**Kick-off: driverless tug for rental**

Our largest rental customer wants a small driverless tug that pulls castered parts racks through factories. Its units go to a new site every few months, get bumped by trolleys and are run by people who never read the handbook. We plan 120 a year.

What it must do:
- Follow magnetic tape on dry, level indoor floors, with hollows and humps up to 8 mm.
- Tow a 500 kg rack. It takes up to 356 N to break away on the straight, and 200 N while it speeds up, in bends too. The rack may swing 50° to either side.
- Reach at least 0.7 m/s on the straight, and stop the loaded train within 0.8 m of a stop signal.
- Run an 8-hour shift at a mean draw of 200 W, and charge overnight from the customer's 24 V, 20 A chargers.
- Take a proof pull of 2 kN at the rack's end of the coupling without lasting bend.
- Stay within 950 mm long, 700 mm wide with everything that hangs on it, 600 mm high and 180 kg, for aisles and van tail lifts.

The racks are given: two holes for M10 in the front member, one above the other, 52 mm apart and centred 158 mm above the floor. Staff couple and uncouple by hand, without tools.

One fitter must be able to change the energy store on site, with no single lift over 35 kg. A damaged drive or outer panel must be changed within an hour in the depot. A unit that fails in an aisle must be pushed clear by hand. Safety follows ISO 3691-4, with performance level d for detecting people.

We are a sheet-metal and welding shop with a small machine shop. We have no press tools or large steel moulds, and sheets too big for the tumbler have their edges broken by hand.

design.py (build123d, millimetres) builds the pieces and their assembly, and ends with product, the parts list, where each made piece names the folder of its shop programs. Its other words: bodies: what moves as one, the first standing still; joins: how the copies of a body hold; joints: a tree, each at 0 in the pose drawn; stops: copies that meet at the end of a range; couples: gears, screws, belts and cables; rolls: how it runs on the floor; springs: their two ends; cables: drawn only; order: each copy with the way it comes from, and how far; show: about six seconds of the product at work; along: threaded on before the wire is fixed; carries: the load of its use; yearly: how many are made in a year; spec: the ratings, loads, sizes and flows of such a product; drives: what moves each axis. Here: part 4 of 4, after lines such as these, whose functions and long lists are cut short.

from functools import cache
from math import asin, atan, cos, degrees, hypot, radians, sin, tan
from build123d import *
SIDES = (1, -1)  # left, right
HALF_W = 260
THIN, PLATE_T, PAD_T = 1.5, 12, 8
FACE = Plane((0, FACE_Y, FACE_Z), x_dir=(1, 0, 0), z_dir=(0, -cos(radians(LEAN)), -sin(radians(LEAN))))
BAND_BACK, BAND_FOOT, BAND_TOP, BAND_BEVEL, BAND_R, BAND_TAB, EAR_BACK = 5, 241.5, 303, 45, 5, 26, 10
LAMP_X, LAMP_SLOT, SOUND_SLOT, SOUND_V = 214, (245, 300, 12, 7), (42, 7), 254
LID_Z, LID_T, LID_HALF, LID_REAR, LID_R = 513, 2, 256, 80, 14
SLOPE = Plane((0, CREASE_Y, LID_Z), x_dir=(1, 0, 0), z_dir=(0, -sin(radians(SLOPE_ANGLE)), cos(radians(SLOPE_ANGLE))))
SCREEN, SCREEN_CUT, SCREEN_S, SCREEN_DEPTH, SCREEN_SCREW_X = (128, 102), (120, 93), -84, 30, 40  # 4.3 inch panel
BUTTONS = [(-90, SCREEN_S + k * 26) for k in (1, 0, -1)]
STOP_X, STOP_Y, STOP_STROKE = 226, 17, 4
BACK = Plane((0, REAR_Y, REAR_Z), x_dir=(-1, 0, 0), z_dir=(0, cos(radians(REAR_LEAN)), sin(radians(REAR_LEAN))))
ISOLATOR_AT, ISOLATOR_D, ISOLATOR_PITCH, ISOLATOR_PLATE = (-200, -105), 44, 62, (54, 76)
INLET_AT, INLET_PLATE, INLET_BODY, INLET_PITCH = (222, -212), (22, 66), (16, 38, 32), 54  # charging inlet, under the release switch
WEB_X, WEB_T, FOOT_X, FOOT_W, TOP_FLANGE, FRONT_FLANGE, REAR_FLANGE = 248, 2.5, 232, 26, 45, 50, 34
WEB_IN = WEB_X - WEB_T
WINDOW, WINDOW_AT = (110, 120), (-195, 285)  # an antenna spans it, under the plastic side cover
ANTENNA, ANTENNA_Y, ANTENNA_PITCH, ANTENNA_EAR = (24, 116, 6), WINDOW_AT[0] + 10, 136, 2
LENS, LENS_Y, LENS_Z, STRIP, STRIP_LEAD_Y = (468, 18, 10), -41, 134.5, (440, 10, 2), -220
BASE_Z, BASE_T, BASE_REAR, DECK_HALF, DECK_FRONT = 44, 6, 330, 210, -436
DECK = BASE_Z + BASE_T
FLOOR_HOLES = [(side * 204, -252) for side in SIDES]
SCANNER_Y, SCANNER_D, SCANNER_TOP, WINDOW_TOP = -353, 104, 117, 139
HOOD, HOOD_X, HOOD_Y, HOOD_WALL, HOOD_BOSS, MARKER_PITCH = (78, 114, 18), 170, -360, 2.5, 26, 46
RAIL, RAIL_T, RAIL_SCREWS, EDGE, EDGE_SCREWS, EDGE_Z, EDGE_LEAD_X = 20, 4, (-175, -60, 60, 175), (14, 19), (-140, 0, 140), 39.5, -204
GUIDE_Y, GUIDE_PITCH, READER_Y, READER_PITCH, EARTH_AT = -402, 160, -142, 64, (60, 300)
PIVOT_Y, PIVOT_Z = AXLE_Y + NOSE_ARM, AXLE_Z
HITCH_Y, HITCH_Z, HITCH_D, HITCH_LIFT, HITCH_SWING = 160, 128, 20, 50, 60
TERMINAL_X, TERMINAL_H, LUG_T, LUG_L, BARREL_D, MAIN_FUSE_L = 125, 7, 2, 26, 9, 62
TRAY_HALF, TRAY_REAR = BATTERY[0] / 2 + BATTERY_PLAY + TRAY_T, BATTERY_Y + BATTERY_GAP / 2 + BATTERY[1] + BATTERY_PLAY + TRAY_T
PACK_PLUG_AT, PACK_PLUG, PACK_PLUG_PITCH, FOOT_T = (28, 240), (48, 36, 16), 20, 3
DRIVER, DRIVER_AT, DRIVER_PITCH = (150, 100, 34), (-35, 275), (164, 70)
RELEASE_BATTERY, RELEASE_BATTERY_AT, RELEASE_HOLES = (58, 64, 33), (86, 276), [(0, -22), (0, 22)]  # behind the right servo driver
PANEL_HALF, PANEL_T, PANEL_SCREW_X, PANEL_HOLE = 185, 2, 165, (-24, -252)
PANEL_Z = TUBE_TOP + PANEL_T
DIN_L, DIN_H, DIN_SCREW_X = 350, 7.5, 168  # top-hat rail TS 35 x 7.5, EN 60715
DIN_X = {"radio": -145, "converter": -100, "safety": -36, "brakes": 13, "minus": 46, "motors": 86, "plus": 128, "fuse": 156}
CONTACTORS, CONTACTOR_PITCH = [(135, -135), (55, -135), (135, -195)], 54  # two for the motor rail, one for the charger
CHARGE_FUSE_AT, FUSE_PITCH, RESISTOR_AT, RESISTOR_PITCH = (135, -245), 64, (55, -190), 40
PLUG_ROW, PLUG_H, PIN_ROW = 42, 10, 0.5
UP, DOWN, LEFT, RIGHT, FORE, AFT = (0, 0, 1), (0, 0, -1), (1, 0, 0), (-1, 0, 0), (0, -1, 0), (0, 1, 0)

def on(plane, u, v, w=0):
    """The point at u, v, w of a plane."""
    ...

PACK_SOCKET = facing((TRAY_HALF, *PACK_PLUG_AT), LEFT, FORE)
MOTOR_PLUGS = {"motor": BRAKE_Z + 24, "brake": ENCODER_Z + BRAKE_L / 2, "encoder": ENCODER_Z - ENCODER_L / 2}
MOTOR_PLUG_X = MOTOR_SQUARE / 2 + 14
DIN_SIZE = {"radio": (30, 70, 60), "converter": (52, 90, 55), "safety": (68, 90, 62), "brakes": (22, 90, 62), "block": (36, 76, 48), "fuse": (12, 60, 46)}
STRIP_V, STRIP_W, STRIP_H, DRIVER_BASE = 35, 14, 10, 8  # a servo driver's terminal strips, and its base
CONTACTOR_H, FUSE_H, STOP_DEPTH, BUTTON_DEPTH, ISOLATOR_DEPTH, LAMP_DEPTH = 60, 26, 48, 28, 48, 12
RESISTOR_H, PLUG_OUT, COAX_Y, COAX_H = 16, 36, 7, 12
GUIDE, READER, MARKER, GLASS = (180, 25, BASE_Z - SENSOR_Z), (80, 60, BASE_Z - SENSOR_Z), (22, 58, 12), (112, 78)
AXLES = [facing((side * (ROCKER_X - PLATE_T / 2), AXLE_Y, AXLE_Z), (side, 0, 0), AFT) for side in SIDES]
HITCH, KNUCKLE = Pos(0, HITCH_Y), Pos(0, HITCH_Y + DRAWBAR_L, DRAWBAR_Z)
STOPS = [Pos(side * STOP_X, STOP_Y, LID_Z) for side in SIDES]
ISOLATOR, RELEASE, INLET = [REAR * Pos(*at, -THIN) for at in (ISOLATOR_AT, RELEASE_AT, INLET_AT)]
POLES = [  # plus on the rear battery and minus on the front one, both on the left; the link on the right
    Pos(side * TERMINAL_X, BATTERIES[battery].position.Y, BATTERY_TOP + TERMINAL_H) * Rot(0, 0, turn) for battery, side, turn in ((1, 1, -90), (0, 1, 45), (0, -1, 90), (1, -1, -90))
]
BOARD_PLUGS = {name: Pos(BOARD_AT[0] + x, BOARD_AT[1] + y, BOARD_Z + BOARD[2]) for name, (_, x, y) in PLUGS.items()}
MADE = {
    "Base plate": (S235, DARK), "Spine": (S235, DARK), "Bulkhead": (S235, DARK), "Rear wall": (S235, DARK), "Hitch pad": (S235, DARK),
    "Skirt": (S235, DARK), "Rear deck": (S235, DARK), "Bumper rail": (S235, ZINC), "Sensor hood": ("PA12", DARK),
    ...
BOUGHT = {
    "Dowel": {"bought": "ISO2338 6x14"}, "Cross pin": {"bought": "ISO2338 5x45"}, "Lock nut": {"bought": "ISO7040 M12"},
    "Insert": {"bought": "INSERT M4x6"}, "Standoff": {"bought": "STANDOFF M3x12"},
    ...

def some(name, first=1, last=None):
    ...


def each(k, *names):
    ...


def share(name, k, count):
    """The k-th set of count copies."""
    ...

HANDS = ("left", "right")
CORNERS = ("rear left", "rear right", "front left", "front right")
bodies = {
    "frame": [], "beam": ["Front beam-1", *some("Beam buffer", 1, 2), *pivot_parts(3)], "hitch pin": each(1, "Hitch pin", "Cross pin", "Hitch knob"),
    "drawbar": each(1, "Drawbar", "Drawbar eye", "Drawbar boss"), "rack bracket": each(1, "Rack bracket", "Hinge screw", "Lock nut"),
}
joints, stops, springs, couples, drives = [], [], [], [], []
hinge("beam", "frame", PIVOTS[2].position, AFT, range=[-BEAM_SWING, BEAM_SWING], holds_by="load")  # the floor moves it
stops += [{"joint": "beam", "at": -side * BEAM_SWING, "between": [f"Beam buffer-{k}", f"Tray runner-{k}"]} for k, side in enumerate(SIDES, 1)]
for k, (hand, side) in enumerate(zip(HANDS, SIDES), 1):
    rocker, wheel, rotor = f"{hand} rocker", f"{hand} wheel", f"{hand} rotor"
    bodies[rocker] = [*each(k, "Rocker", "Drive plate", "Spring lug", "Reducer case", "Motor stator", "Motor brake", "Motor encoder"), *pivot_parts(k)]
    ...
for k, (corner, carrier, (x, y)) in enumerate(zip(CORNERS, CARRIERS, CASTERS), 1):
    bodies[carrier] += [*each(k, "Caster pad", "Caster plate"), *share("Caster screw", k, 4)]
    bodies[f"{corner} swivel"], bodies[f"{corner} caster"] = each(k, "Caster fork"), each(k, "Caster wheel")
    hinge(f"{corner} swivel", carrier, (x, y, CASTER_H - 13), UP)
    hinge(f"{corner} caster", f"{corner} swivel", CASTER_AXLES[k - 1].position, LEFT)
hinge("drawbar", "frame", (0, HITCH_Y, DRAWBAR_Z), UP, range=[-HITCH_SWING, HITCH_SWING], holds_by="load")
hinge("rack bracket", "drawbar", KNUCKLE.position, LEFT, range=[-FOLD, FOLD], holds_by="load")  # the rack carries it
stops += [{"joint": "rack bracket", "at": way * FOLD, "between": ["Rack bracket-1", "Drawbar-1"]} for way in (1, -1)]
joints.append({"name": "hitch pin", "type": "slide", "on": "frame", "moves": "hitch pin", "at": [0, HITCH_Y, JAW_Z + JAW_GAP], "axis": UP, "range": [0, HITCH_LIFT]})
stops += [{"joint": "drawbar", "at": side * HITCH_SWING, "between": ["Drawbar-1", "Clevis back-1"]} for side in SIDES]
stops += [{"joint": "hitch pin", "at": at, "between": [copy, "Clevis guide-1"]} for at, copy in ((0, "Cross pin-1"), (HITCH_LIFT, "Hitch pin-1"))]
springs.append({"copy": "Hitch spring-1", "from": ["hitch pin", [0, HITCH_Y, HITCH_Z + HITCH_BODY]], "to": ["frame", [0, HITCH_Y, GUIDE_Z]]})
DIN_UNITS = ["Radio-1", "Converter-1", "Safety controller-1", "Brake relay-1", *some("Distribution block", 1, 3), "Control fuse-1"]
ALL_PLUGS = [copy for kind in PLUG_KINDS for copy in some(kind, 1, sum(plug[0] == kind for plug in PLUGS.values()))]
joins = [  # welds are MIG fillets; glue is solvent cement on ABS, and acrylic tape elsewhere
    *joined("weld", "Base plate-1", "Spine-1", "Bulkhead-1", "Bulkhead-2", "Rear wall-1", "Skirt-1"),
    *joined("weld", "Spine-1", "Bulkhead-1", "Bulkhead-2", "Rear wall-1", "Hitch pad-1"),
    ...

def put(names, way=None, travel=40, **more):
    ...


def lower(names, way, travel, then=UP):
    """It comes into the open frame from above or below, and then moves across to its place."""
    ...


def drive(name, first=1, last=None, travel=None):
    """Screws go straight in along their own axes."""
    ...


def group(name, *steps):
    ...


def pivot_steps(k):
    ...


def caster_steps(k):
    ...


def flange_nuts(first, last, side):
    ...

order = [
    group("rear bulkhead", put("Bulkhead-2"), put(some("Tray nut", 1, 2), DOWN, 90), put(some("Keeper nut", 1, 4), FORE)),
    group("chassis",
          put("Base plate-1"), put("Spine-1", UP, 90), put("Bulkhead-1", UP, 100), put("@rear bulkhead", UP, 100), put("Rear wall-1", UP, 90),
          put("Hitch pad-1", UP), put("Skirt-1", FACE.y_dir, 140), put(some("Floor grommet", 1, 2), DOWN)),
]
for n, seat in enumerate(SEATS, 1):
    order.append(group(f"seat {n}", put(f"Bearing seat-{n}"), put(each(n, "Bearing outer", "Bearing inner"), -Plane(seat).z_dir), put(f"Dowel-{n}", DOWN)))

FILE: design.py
for k, (hand, out, inward) in enumerate(zip(HANDS, (LEFT, RIGHT), (RIGHT, LEFT)), 1):
    order += [
        group(f"{hand} wheel", put(f"Wheel hub-{k}"), put(f"Wheel tread-{k}", out, 60)),  # the tread is moulded in place
        group(f"{hand} rocker", put(f"Rocker-{k}"), put(f"Caster pad-{k}", AFT), put(f"Spring lug-{k}", out), *pivot_steps(k), *caster_steps(k)),
        group(f"{hand} frame",
              put(f"{hand.title()} frame-1"), put(share("Frame nut", k, 4), path=[[0, 0, 10], list(Vector(inward) * 150)]), *flange_nuts(*((1, 6), (7, 12))[k - 1], out[0])),
        group(f"{hand} guard", put(f"Wheel guard-{k}"), put(share("Guard nut", k, 2), inward, 70)),
        group(f"{hand} drive",
              put(f"Drive plate-{k}"), put(share("Dowel", k + 3, 2), UP),
              put(each(k, "Reducer case", "Reducer input", "Reducer output"), inward, 80), *drive("Reducer screw", 6 * k - 5, 6 * k),
              put(each(k, "Motor stator", "Motor rotor", "Motor brake", "Motor encoder"), inward), *drive("Motor screw", 4 * k - 3, 4 * k),
              put(f"@{hand} wheel", out, 70), *drive("Wheel screw", 6 * k - 5, 6 * k)),
        group(f"{hand} cover", put(f"{hand.title()} cover-1"), *[put(share(name, k, 5), inward) for name in ("Cover pad", "Insert", "Cover stud")]),
        group(f"{hand} hood", put(f"Sensor hood-{k}"), put(some("Insert", 13 + 2 * k, 14 + 2 * k), DOWN)),
    ]
order += [
    group("beam",
          put("Front beam-1"), put("Caster pad-3", LEFT), put("Caster pad-4", RIGHT), *pivot_steps(3), *caster_steps(3), *caster_steps(4), put(some("Beam buffer", 1, 2), UP)),
    group("bumper", put("Bumper rail-1"), put("Contact edge-1", FORE), *drive("Edge screw")),
    group("clamp", put("Battery clamp-1"), put(some("Clamp pad", 1, 2), DOWN)),
    group("front battery", put("Battery-1"), put("Battery spacer-1", AFT)),
    group("tray", put("Battery tray-1"), put(some("Tray handle", 1, 2), AFT), put(some("Clamp post", 1, 2), UP)),
    group("pack",
          put("@tray"), put([*some("Tray runner", 1, 2), "Tray shoe-1"], DOWN), *drive("Runner screw"), put("Battery socket-1", LEFT), *drive("Pack screw", travel=40),
          put(some("Tray liner", 1, 6), UP, 240), put("@front battery", UP, 240), put("Battery-2", UP, 240), put("@clamp", UP), *drive("Clamp screw"),
          put(["Main fuse-1", *some("Battery lug", 1, 3)], UP), *drive("Terminal screw")),
    *[group(f"{hand} keeper", put(f"Drawer keeper-{k}"), put(f"Drawer buffer-{k}", FORE)) for k, hand in enumerate(HANDS, 1)],
    group("rear cover", put("Rear cover-1"), put("Hitch niche-1", -BACK.z_dir, 100)),
    group("inner frame",
          put("@left frame"), put(some("Cross tube", 1, 2), RIGHT), put("@right frame", RIGHT), put(some("Rivet nut", 1, 4), UP, 20),
          put(share("Cover grommet", 1, 5), LEFT), put(share("Cover grommet", 2, 5), RIGHT), put(some("Cover grommet", 11, 14), FACE.z_dir),
          put(["Isolator-1", "Release switch-1", "Charging inlet-1"], BACK.z_dir, 90), *drive("Isolator screw"), *drive("Inlet screw"), put("Stop nut-3", path=[list(BACK.z_dir * -52), [60, 0, 0], [0, 0, -LID_Z]]),
          *[lower(name, way, 70, DOWN) for k, (hand, way) in enumerate(zip(HANDS, (RIGHT, LEFT)), 1) for name in (f"Strip grommet-{k}", f"@{hand} guard", f"Servo driver-{k}")],
          *drive("Guard screw"), *drive("Driver screw"), lower("Release battery-1", LEFT, 70, DOWN), *drive("Release screw"), put("Antenna-1", LEFT), put("Antenna-2", RIGHT), *drive("Antenna screw")),
    group("band",
          put("Band-1"), *[put(share("Band nut", k, 2), path=[[-side * 10, 0, 0], list(FACE.z_dir * -40)]) for k, side in enumerate(SIDES, 1)],
          put(["Indicator-1", "Indicator-2", "Sounder-1"], -FACE.z_dir)),
    group("brow", put("Brow-1"), put(some("Insert", 19, 20), -FACE.z_dir)),
    group("front cover",
          put("Front cover-1"), put(some("Cover post", 1, 4), -FACE.z_dir), *[put(some(name, 11, 14), -FACE.z_dir) for name in ("Insert", "Cover stud")],
          put("@brow", FACE.z_dir), *drive("Brow screw", travel=50)),
    group("board", put("Control board-1"), put(ALL_PLUGS, UP)),
    group("panel",
          put("Control panel-1"), put(some("Panel nut", 1, 12), DOWN), put(some("Standoff", 1, 6), DOWN), put("Panel grommet-1", UP), put("DIN rail-1", UP), *drive("Rail screw"),
          put([*some("Contactor", 1, 3), "Charge fuse-1", "Precharge resistor-1"], UP), *drive("Unit screw"), put(DIN_UNITS, LEFT, 360), put("@board", UP), *drive("Board screw")),
    group("drawbar",
          put("Drawbar-1"), put("Drawbar eye-1", UP), put("Drawbar boss-1", AFT), put("Rack bracket-1", AFT, 60), *drive("Hinge screw"), put("Lock nut-1", RIGHT)),
    group("hitch",
          put("Clevis foot-1"), put("Clevis back-1", UP), put("Clevis jaw-1", AFT, 70), put("Clevis guide-1", UP, 70), put("@drawbar", AFT, 260),
          put("Hitch spring-1", AFT, 60), put("Hitch pin-1", DOWN, 200), put("Cross pin-1", AFT, 60), put("Hitch knob-1", UP)),
    group("top", put("Top plate-1"), put("Top mat-1", UP)),
    group("lid",
          put("Lid-1"), put(some("Top spacer", 1, 4), UP), put("@top", UP), *drive("Top screw"),
          put(["Screen-1", "Screen glass-1"], SLOPE.z_dir), put("Screen clamp-1", -SLOPE.z_dir), *drive("Screen screw"),
          put(some("Push button", 1, 3), SLOPE.z_dir), put(some("Button nut", 1, 3), -SLOPE.z_dir),
          *[put(each(k, "Stop switch", "Stop mushroom"), UP, 60) for k in (1, 2)], put(some("Stop nut", 1, 2), DOWN, 60)),
    put("@chassis"), put(some("Spring post", 1, 2), UP), *drive("Post screw", 1, 2), put(some("Rocker buffer", 1, 2), UP, 140),
    put("@left rocker", UP, 180), put("@right rocker", UP, 180), put("@beam", UP, 140), *drive("Seat screw"),
    put(some("Rocker buffer", 3, 4), UP, 70), put(some("Rocker spring", 1, 2), UP, 90), put(some("Spring cup", 1, 2), UP), *drive("Post screw", 3, 4),
    put(["Guide sensor-1", "Tag reader-1"], DOWN), *drive("Sensor screw"), *drive("Earth screw"), put(some("Tail prop", 1, 2), DOWN, 60),
    put(some("Marker sensor", 1, 2), UP), *drive("Marker screw"), *[put(f"@{hand} hood", path=[[0, 0, 15], [0, -140, 0]]) for hand in HANDS], *drive("Hood screw"),
    put("@inner frame", UP, 320), *drive("Frame screw"), put("Rear deck-1", path=[[0, 0, 5], [0, 160, 0]]), *drive("Deck screw"),
    put("@band", FACE.z_dir), *drive("Band screw"), put("@front cover", FACE.z_dir, 120),
    put(["Scanner-1", "Scanner window-1", "Scanner lamp-1"], FORE, 140), *drive("Scanner screw"), put("@bumper", FORE), *drive("Bumper screw"),
    put("Light strip-1", LEFT), put("Light strip-2", RIGHT), put("Light lens-1", LEFT), put("Light lens-2", RIGHT),
    put("@left cover", LEFT), put("@right cover", RIGHT), put("Side plate-1", RIGHT),
    put("@left drive", DOWN, 160), put("@right drive", DOWN, 160), *drive("Drive screw", travel=140),
    put("@panel", UP, 140), *drive("Panel screw"), put("@lid", UP, 80), *drive("Lid screw"),
    put("@pack", AFT, 600), *drive("Tray screw", travel=400), put("Battery plug-1", AFT, 300),
    *[put(f"@{hand} keeper", path=[[0, 22, 0], [0, 0, 76], [0, 250, 0]]) for hand in HANDS], *drive("Keeper screw", travel=230),
    put("@rear cover", BACK.z_dir, 140), *drive("Rear screw"), put("@hitch", path=[[0, 0, 25], [0, 260, 0]]), *drive("Hitch screw"),
]

# ---------------------------------------------------------------- wiring

BEND = 3.6  # a cable's bend radius, in diameters
MAIN, FEED, MOTOR_LEAD, SHIELDED, BUS, PAIR, COAX = 6.5, 4.5, 6.5, 5, 4, 3, 2.8  # 10 mm2, 4 mm2, 3 x 2 mm2, signal cables, and 50 ohm coaxial
PLUS, MINUS, SIGNAL, SAFETY, SERVO = "red plastic", "black plastic", "#3a3d40 plastic", "yellow plastic", "orange plastic"
X, Y, Z = "XYZ"


def cable(d, finish, start, end, *runs, carrier="frame"):
    """Straight runs with round corners from start to end.

    A run is an axis (as far as the end lies), an axis with the value to reach, a step as a Vector, or a point.
    A carrier takes the start with it; the first corner then hangs free, as slack.
    """
    corners, end = [Vector(start)], Vector(end)
    for run in runs:
        axis, value = (run, getattr(end, run)) if isinstance(run, str) else (tuple(run)[0], tuple(run)[1])
        if isinstance(axis, str):
            corners.append(Vector([value if a == axis else v for a, v in zip("XYZ", corners[-1])]))
        else:
            corners.append(corners[-1] + run if isinstance(run, Vector) else Vector(run))
    corners += [end] * ((end - corners[-1]).length > 1e-6)
    ways = [(b - a).normalized() for a, b in zip(corners, corners[1:])]
    through = [(carrier, corners[0], ways[0])]
    for k, (tip, a, b) in enumerate(zip(corners[1:], ways, ways[1:])):
        r, half = BEND * d, radians(a.get_angle(b)) / 2
        arc = [(tip - a * r * tan(half), a), (tip + (b - a).normalized() * r * (1 / cos(half) - 1), (a + b).normalized()), (tip + b * r * tan(half), b)]
        through += [("frame", *place) for place in arc if k or carrier == "frame"]
    through.append(("frame", end, ways[-1]))
    return {"d": d, "finish": finish, "through": [[body, [round(v, 2) for v in at], [round(v, 4) for v in way]] for body, at, way in through]}


def socket(name):
    return (BOARD_PLUGS[name] * Pos(0, 0, PLUG_H)).position


def terminal(unit, x, side, z):
    """On the front (-1) or rear (1) of a unit on the DIN rail."""
    return DIN_X[unit] + x, side * DIN_SIZE.get(unit, DIN_SIZE["block"])[1] / 2, z


def on_top(unit, x, y):
    """On the top of a unit on the DIN rail."""
    return DIN_X[unit] + x, y, PANEL_Z + DIN_H + DIN_SIZE.get(unit, DIN_SIZE["block"])[2]


def pole(k, out=LUG_L):
    """Where a lead leaves the lug or the fuse on a battery terminal."""
    return spot(POLES[k], out, 0, BARREL_D / 2)


def stud(contactor, side, way):
    return Vector(*CONTACTORS[contactor], PANEL_Z + CONTACTOR_H - 5) + Vector(side * 11, 0) + Vector(way) * (5 if way == UP else 5.5)


def coil(contactor, way, z):
    """On a side of a contactor's body."""
    return Vector(*CONTACTORS[contactor], z) + Vector(way) * 21


def spot(place, *point):
    return (place * Pos(*point)).position


def driver_port(side, y, row):
    """On the upper (1) or lower (-1) terminal strip of a servo driver."""
    return side * (WEB_IN - DRIVER[2] - STRIP_H / 2), y, DRIVER_AT[1] + row * (STRIP_V + STRIP_W / 2)


LOW, OVER_PLUGS, MIDDLE, HIGH, TOP, OVER_ALL = 428, 436, 440, 470, 482, 490  # the layers of the loom over the control panel
UNDER_DECK, ON_DECK, BEHIND_COVER, BEHIND_RAIL, BEHIND_TUBE = BASE_Z - 8, DECK + 10, -275, 60, 69
RISER_X, BRAKE_RISER_X, CHARGE_RISER_Y, LOOP_X = 194, 191, -120, -212
BESIDE_PACK, BEHIND_PLUG, UNDER_LID, COAX_X, MINUS_RISER_X = TRAY_HALF + 4.5, 112, 502, 196, 232
OUTWARD = Vector(BESIDE_PACK - TERMINAL_X, 0)
INWARD, FUSE_END = -FACE.z_dir * 22, (FUSE_PITCH - 12) / 2
FROM_INLET, KEY, RELEASE_TOP = BACK.z_dir * -45, spot(RELEASE, 10.5, 0, -40), RELEASE_BATTERY_AT[1] + RELEASE_BATTERY[1] / 2
SOCKET_END, PLUG_END = PACK_PLUG[0] / 2, -PACK_PLUG[0] / 2 - PLUG_OUT
PACK_PLUS, PACK_MINUS = [Vector(BESIDE_PACK, PACK_PLUG_AT[0] - SOCKET_END, PACK_PLUG_AT[1] + z) for z in (9, -9)]

# Rails
#   battery, 24 V 105 Ah, of which a shift takes two thirds: two blocks in series, main fuse 40 A on the plus terminal, battery plug, isolator, plus and minus blocks
#   charging, 20 A: inlet, charge contactor, fuse 30 A, plus block. One pilot core closes that contactor with the charger's own 24 V, so that
#     the inlet is dead while nothing is plugged in; the other, bridged in the charger's plug, goes on to the safety controller and bars driving
#   motor rail, 24 V, 20 A rated and 60 A for seconds: plus block, two contactors in series, motor block, both servo drivers. The second
#     contactor closes half a second after the first, when the resistor across it has charged the drivers
#   brake rail, 24 V 0.6 A: plus block, control fuse 5 A, brake relay, both brakes; neither driver nor motor rail can hold them open
#   control rail, 24 V 2.5 A: control fuse, converter, and on to the safety controller and the control board, which feeds the drivers' logic,
#     makes 5 V and 3.3 V for itself, and reads the battery at the converter's input: it parks at 23 V, and the converter cuts off at 21 V
# Drives: each servo driver feeds its motor (10 A, 30 A peak) and reads its encoder (5 V); it takes its commands from the control board over CAN
# Safety controller, inputs: both stop buttons, scanner, contact edge, charger's pilot, release switch, reset button, the board's wish to run,
#   both wheels' speeds from the drivers' encoder outputs, and the feedback contacts of both motor contactors and the brake relay, which must have
#   opened before it takes a reset. Once the wheels differ by 5% it trips above BEND_SPEED, to which a floor tag slows the vehicle before each bend
# Safety controller, outputs: quick stop and two channels of STO to each driver, two channels to the brake relay, and one to each motor contactor
#   A stop is of category 1: the drivers brake into the battery along STOP_RAMP, 0.47 m with the rack at 11 N m, or in a bend along BEND_RAMP, 0.09 m;
#   after 1.4 s STO and brake relay drop, whatever the drivers have done. A stop button, the contact edge or the charger then opens the contactors too, and needs the reset button
#   The brakes hold 18 N m at each wheel, 480 N in all, which the tyres pass on without locking on a floor of friction 0.6
# Release switch: its key feeds both brakes from the release battery, past the brake relay, so that the vehicle can be pushed even with flat
#   batteries or a blown fuse; its other contact bars driving. The release battery is charged from the relay's supply, and passes nothing back to it
# Control board: guide sensor, tag reader, screen and radio on RS-485; marker sensors, start and halt buttons and the safety controller's
#   state on its inputs; light strips, indicators and sounder on its outputs; each has a plug and a cable with both poles
# Radio: a coaxial lead to each antenna; they stand outside the steel, one under each plastic side cover, whose paint holds no metal
# The leads to the lid lie in loose loops, so that it lifts 150 mm before they are unplugged; those to the motors unplug from below
# All other runs are tied to frame and panel, and the battery terminals have boots; neither is drawn
cables = [
    # battery pack: the link passes the clamp's right end, and both leads go down the left side to the socket
    cable(MAIN, MINUS, pole(2), pole(3)),
    cable(MAIN, PLUS, pole(0, MAIN_FUSE_L), PACK_PLUS, Vector(0, -10), OUTWARD - Vector(0, OUTWARD.X), Z),
    cable(MAIN, MINUS, pole(1), PACK_MINUS, tuple(pole(1, OUTWARD.X / cos(radians(45)))), Z),

    # battery plug to both blocks
    cable(MAIN, PLUS, spot(ISOLATOR, 0, -ISOLATOR_D / 2, -38), spot(PACK_SOCKET, PLUG_END, -9, 8), (ISOLATOR.position.X, BEHIND_PLUG, 272), (TRAY_HALF + PACK_PLUG[2] / 2, BEHIND_PLUG, PACK_PLUS.Z)),
    cable(MAIN, PLUS, spot(ISOLATOR, 0, ISOLATOR_D / 2, -38), terminal("plus", -8, 1, 412), BACK.y_dir * 9, Z, X),
    cable(MAIN, MINUS, spot(PACK_SOCKET, PLUG_END, 9, 8), terminal("minus", 0, 1, 422), (Y, BEHIND_PLUG), (X, MINUS_RISER_X), (MINUS_RISER_X, BEHIND_TUBE, 290), Z, X),
    # motor rail
    cable(MAIN, PLUS, stud(0, 1, AFT), terminal("plus", 14, -1, 448)),
    cable(MAIN, PLUS, stud(0, -1, RIGHT), stud(1, 1, LEFT)),
    cable(MAIN, PLUS, stud(1, -1, AFT), terminal("motors", 0, -1, 448), (Y, -105), (DIN_X["motors"], -62, 448)),
    *[cable(PAIR, PLUS, stud(1, side, FORE), (RESISTOR_AT[0] + side * 11, RESISTOR_AT[1], PANEL_Z + RESISTOR_H), Y) for side in SIDES],
    # charging: plus, minus, pilots, and the return of the contactor's coil
    cable(FEED, PLUS, spot(INLET, -3, -8, -INLET_BODY[2]), stud(2, -1, UP), FROM_INLET, (Y, CHARGE_RISER_Y - 2.3), (Z, OVER_ALL), X, Y),
    cable(FEED, PLUS, stud(2, 1, FORE), (CHARGE_FUSE_AT[0] + 11, CHARGE_FUSE_AT[1], PANEL_Z + FUSE_H), Y),
    cable(FEED, PLUS, (CHARGE_FUSE_AT[0] - FUSE_END, CHARGE_FUSE_AT[1], 416), terminal("plus", -10, -1, 416), (X, 92), (Y, -95), (DIN_X["plus"] - 10, -62, 416)),
    cable(FEED, MINUS, spot(INLET, -3, 4, -INLET_BODY[2]), terminal("minus", 0, -1, LOW), FROM_INLET, (Y, CHARGE_RISER_Y + 2.3), (Z, OVER_ALL), X, (Y, -75), Z),
    cable(PAIR, SAFETY, spot(INLET, 3, -2, -INLET_BODY[2]), coil(2, LEFT, MIDDLE), FROM_INLET, (Y, CHARGE_RISER_Y), (Z, OVER_ALL + 6), (X, 172), Y, Z),
    cable(PAIR, SAFETY, coil(2, RIGHT, LOW), terminal("safety", 30, -1, LOW), (X, 100), (Y, -86), X),
    cable(PAIR, MINUS, coil(2, RIGHT, 422), terminal("minus", 10, -1, 422), (X, 100), (Y, -80), X),
    # control rail and brake rail
    cable(PAIR, PLUS, terminal("plus", 6, 1, 414), terminal("fuse", 0, 1, 414), (Y, 52), X),
    *[cable(PAIR, PLUS, terminal("fuse", 0, 1, z), terminal(unit, x, 1, z), (Y, BEHIND_RAIL), X) for unit, x, z in (("converter", -10, 449), ("brakes", 0, 443))],
    *[cable(PAIR, MINUS, terminal("minus", -10, 1, z), terminal(unit, x, 1, z), (Y, BEHIND_RAIL), X) for unit, x, z in (("converter", 10, 437), ("brakes", 0, LOW))],
    cable(BUS, SIGNAL, terminal("converter", -15, -1, 450), socket("supply"), (Y, -76), X, Y),
    cable(PAIR, SIGNAL, terminal("converter", 15, -1, LOW), terminal("safety", -25, -1, LOW), (Y, -62), X),
    # safety controller: coil and mirror contact of both motor contactors, brake relay, release switch, reset button, scanner, contact edge and board
    *[cable(PAIR, SAFETY, coil(0, AFT, z), terminal("safety", 30, -1, z), (Y, -95), X) for z in (436, 443)],
    *[cable(PAIR, SAFETY, coil(1, RIGHT, z), terminal("safety", 30, -1, z), X) for z in (414, 421)],
    cable(BUS, SAFETY, terminal("safety", 24, -1, 458), terminal("brakes", 5, -1, 458), (Y, -62), X),
    cable(PAIR, SAFETY, spot(RELEASE, -3, 10, -40), terminal("safety", 0, 1, 414), BACK.y_dir * 16, Z, X),
    cable(PAIR, SAFETY, KEY, (-228, KEY.Y, RELEASE_TOP), X),  # the release battery's plus, to the key and back
    cable(BUS, SAFETY, (-236, BEHIND_TUBE, RELEASE_TOP), terminal("brakes", 0, 1, 421), Z, X),  # its charge, its minus, and the key's plus to the brakes
    cable(SHIELDED, MINUS, (-15, SCANNER_Y + 49.8, 85), terminal("safety", 22, -1, LOW), (Y, BEHIND_COVER), (Z, 300), (PANEL_HOLE[0] + 3, PANEL_HOLE[1], 350), Z, (DIN_X["safety"] + 22, -215, LOW)),
    cable(PAIR, SAFETY, (EDGE_LEAD_X, DECK_FRONT - RAIL_T, EDGE_Z), terminal("safety", 8, -1, LOW), (Y, FLOOR_HOLES[1][1] + 2), (Z, 355), (X, DIN_X["safety"] + 8), Z),
    cable(BUS, SIGNAL, terminal("safety", -25, -1, 457), socket("safety"), (Y, -70), X, Y),
    # control board
    cable(BUS, SIGNAL, terminal("radio", 4, -1, MIDDLE), socket("radio"), Y),
    cable(BUS, SIGNAL, (GUIDE[0] / 2, GUIDE_Y, UNDER_DECK), socket("guide"), (X, 115), (Y, -310), (X, FLOOR_HOLES[0][0]), (Y, FLOOR_HOLES[0][1]), (Z, HIGH), (Y, -170), X, Y),
    cable(BUS, SIGNAL, (-8, READER_Y - READER[1] / 2, UNDER_DECK - 4), socket("reader"), (Y, -310), (X, FLOOR_HOLES[1][0] - 4), (Y, FLOOR_HOLES[1][1]), (Z, 446), (Y, -160), X, Y),
    cable(PAIR, SIGNAL, (HOOD_X, HOOD_Y + MARKER[1] / 2, DECK + 5), socket("left marker"), (Y, BEHIND_COVER), (Z, 140), (RISER_X, -263, 200), (Z, MIDDLE), (Y, -225), X, Y),
    cable(PAIR, SIGNAL, (-HOOD_X, HOOD_Y + MARKER[1] / 2, DECK + 5), socket("right marker"), (Y, BEHIND_COVER), (Z, 140), (-RISER_X, -263, 200), (Z, MIDDLE), Y, X),
    cable(BUS, SIGNAL, on(FACE, -20, SOUND_V + 3, -BAND_BACK - THIN - LAMP_DEPTH), socket("sounder"), INWARD, (socket("sounder").X, -300, OVER_PLUGS), Y),
    cable(BUS, SIGNAL, on(SLOPE, 0.3 - SCREEN_CUT[0] / 2, SCREEN_S + 38, -20), socket("screen"), (X, -205), (-205, -180, TOP), X, (socket("screen").X, socket("screen").Y, MIDDLE + 4)),
    cable(PAIR, "#b87333 plastic", (*EARTH_AT, BASE_Z - 5), (EARTH_AT[0], BASE_REAR + 15, PAIR / 2), (Z, 20), (EARTH_AT[0], EARTH_AT[1] + 20, PAIR / 2)),  # static strap
]
for k, (x, s) in enumerate(BUTTONS):  # reset, halt and start
    neck, z = on(SLOPE, x, s, -BUTTON_DEPTH - 14), 463 - 6 * k
    end, runs = (socket("buttons") + Vector(6 - 4 * k, 0), (Y, X)) if k else (terminal("safety", -10, -1, z), ((Y, -88), X))
    cables.append(cable(PAIR, SIGNAL if k else SAFETY, on(SLOPE, x, s, -BUTTON_DEPTH), end, tuple(neck), (LOOP_X, neck.Y, z), *runs))
for hand, side, axle, stop in zip(HANDS, SIDES, AXLES, STOPS):
    for bus, finish, y in (("motors", PLUS, 22), ("minus", MINUS, -22)):
        cables.append(cable(FEED, finish, on_top(bus, side * 10, y), driver_port(side, y, 1), (Z, TOP), X))
    for lead, d, finish, lane, end, runs in (
        ("motor", MOTOR_LEAD, SERVO, 103, driver_port(side, 5, -1), (X, (Z, 140), Y)),
        ("brake", BUS, MINUS, 111, on_top("brakes", side * 5, 30), ((X, side * BRAKE_RISER_X), (Z, 150), Y, (Z, OVER_ALL), X)),
        ("encoder", SHIELDED, "green plastic", 118, driver_port(side, 22, -1), (X, (Z, 156), Y)),
    ):
        plug = spot(axle, MOTOR_PLUG_X, 0, MOTOR_PLUGS[lead])
        cables.append(cable(d, finish, plug, end, Vector(0, 25, 0), (plug.X, PIVOT_Y, ON_DECK), (Y, lane), *runs, carrier=f"{hand} rocker"))
    lamp = socket(f"{hand} lamp")
    cables += [
        cable(BUS, "#6a3d9a plastic", socket(f"{hand} driver"), driver_port(side, -58, 1), (Z, HIGH), Y, X),  # CAN and logic supply
        cable(BUS, SAFETY, on_top("safety", side * 20, -36), driver_port(side, -36, 1), (Z, OVER_ALL), X),  # quick stop and STO
        cable(BUS, SAFETY, on_top("safety", side * 8, -42), driver_port(side, -42, 1), (Z, OVER_ALL), X),  # the wheel's speed
        cable(COAX, MINUS, (side * WEB_X, ANTENNA_Y, WINDOW_AT[1] + 48), Vector(on_top("radio", 0, -side * COAX_Y)) + Vector(0, 0, COAX_H), (X, side * COAX_X), (Z, UNDER_LID), Y, X),
        cable(BUS, SAFETY, stop.position - Vector(0, 0, STOP_DEPTH), terminal("safety", side * 20, 1, LOW + 4), Z, (Y, BEHIND_TUBE), X),
        cable(BUS, SIGNAL, (side * WEB_X, STRIP_LEAD_Y, LENS_Z), socket(f"{hand} strip"), (X, side * 228), (Z, HIGH + 6), (Y, -160), X, Y),
        cable(BUS, SIGNAL, on(FACE, side * LAMP_X, sum(LAMP_SLOT[:2]) / 2, -BAND_BACK - THIN - LAMP_DEPTH), lamp, INWARD, (lamp.X, -320, OVER_PLUGS), Y),
    ]

ROLLING = [[f"{hand} wheel", f"Wheel tread-{k}"] for k, hand in enumerate(HANDS, 1)] + [[f"{corner} caster", f"Caster wheel-{k}"] for k, corner in enumerate(CORNERS, 1)]
product = {
    "name": "Compact towing AGV",
    "yearly": 120,
    "pieces": {**{name: {"folder": name.lower().replace(" ", "_"), "material": material, "finish": finish} for name, (material, finish) in MADE.items()}, **BOUGHT},
    "bodies": bodies,
    "joins": joins,
    "joints": joints,
    "stops": stops,
    "couples": couples,
    "springs": springs,
    "drives": drives,
    "rolls": {"along": FORE, "wheels": ROLLING},
    "cables": cables,
    "order": order,
    "show": [
        {"move": {"hitch pin": HITCH_LIFT}, "seconds": 0.7},
        {"move": {"hitch pin": 0}, "seconds": 0.4},
        {"light": True, "seconds": 0.4},
        {"move": {"roll": 600}, "seconds": 2},
        {"move": {"roll": 900, "drawbar": 35, "front left swivel": 25, "front right swivel": 25, "rear left swivel": -25, "rear right swivel": -25}, "seconds": 1.2},
        {"move": {"roll": 1200, "drawbar": 0, "front left swivel": 0, "front right swivel": 0, "rear left swivel": 0, "rear right swivel": 0}, "seconds": 1.3},
        {"move": {"left stop": STOP_STROKE}, "seconds": 0.3},
    ],
    "carries": [{"on": ["Drawbar-1"], "newtons": 356, "way": AFT}],  # starting pull; a rack of 500 kg asks 200 N while it speeds up
    "spec": {
        "size": [None, 2 * HALF_W, 530],
        "grams": 130000,
        "volts": 24,
        "watts": 200,  # in running; the motors alone may take 400
        "run_hours": 8,
        "loads": [{"on": "Drawbar-1", "newtons": 2000, "way": AFT, "at": list(KNUCKLE.position)}],  # proof pull
    },
}
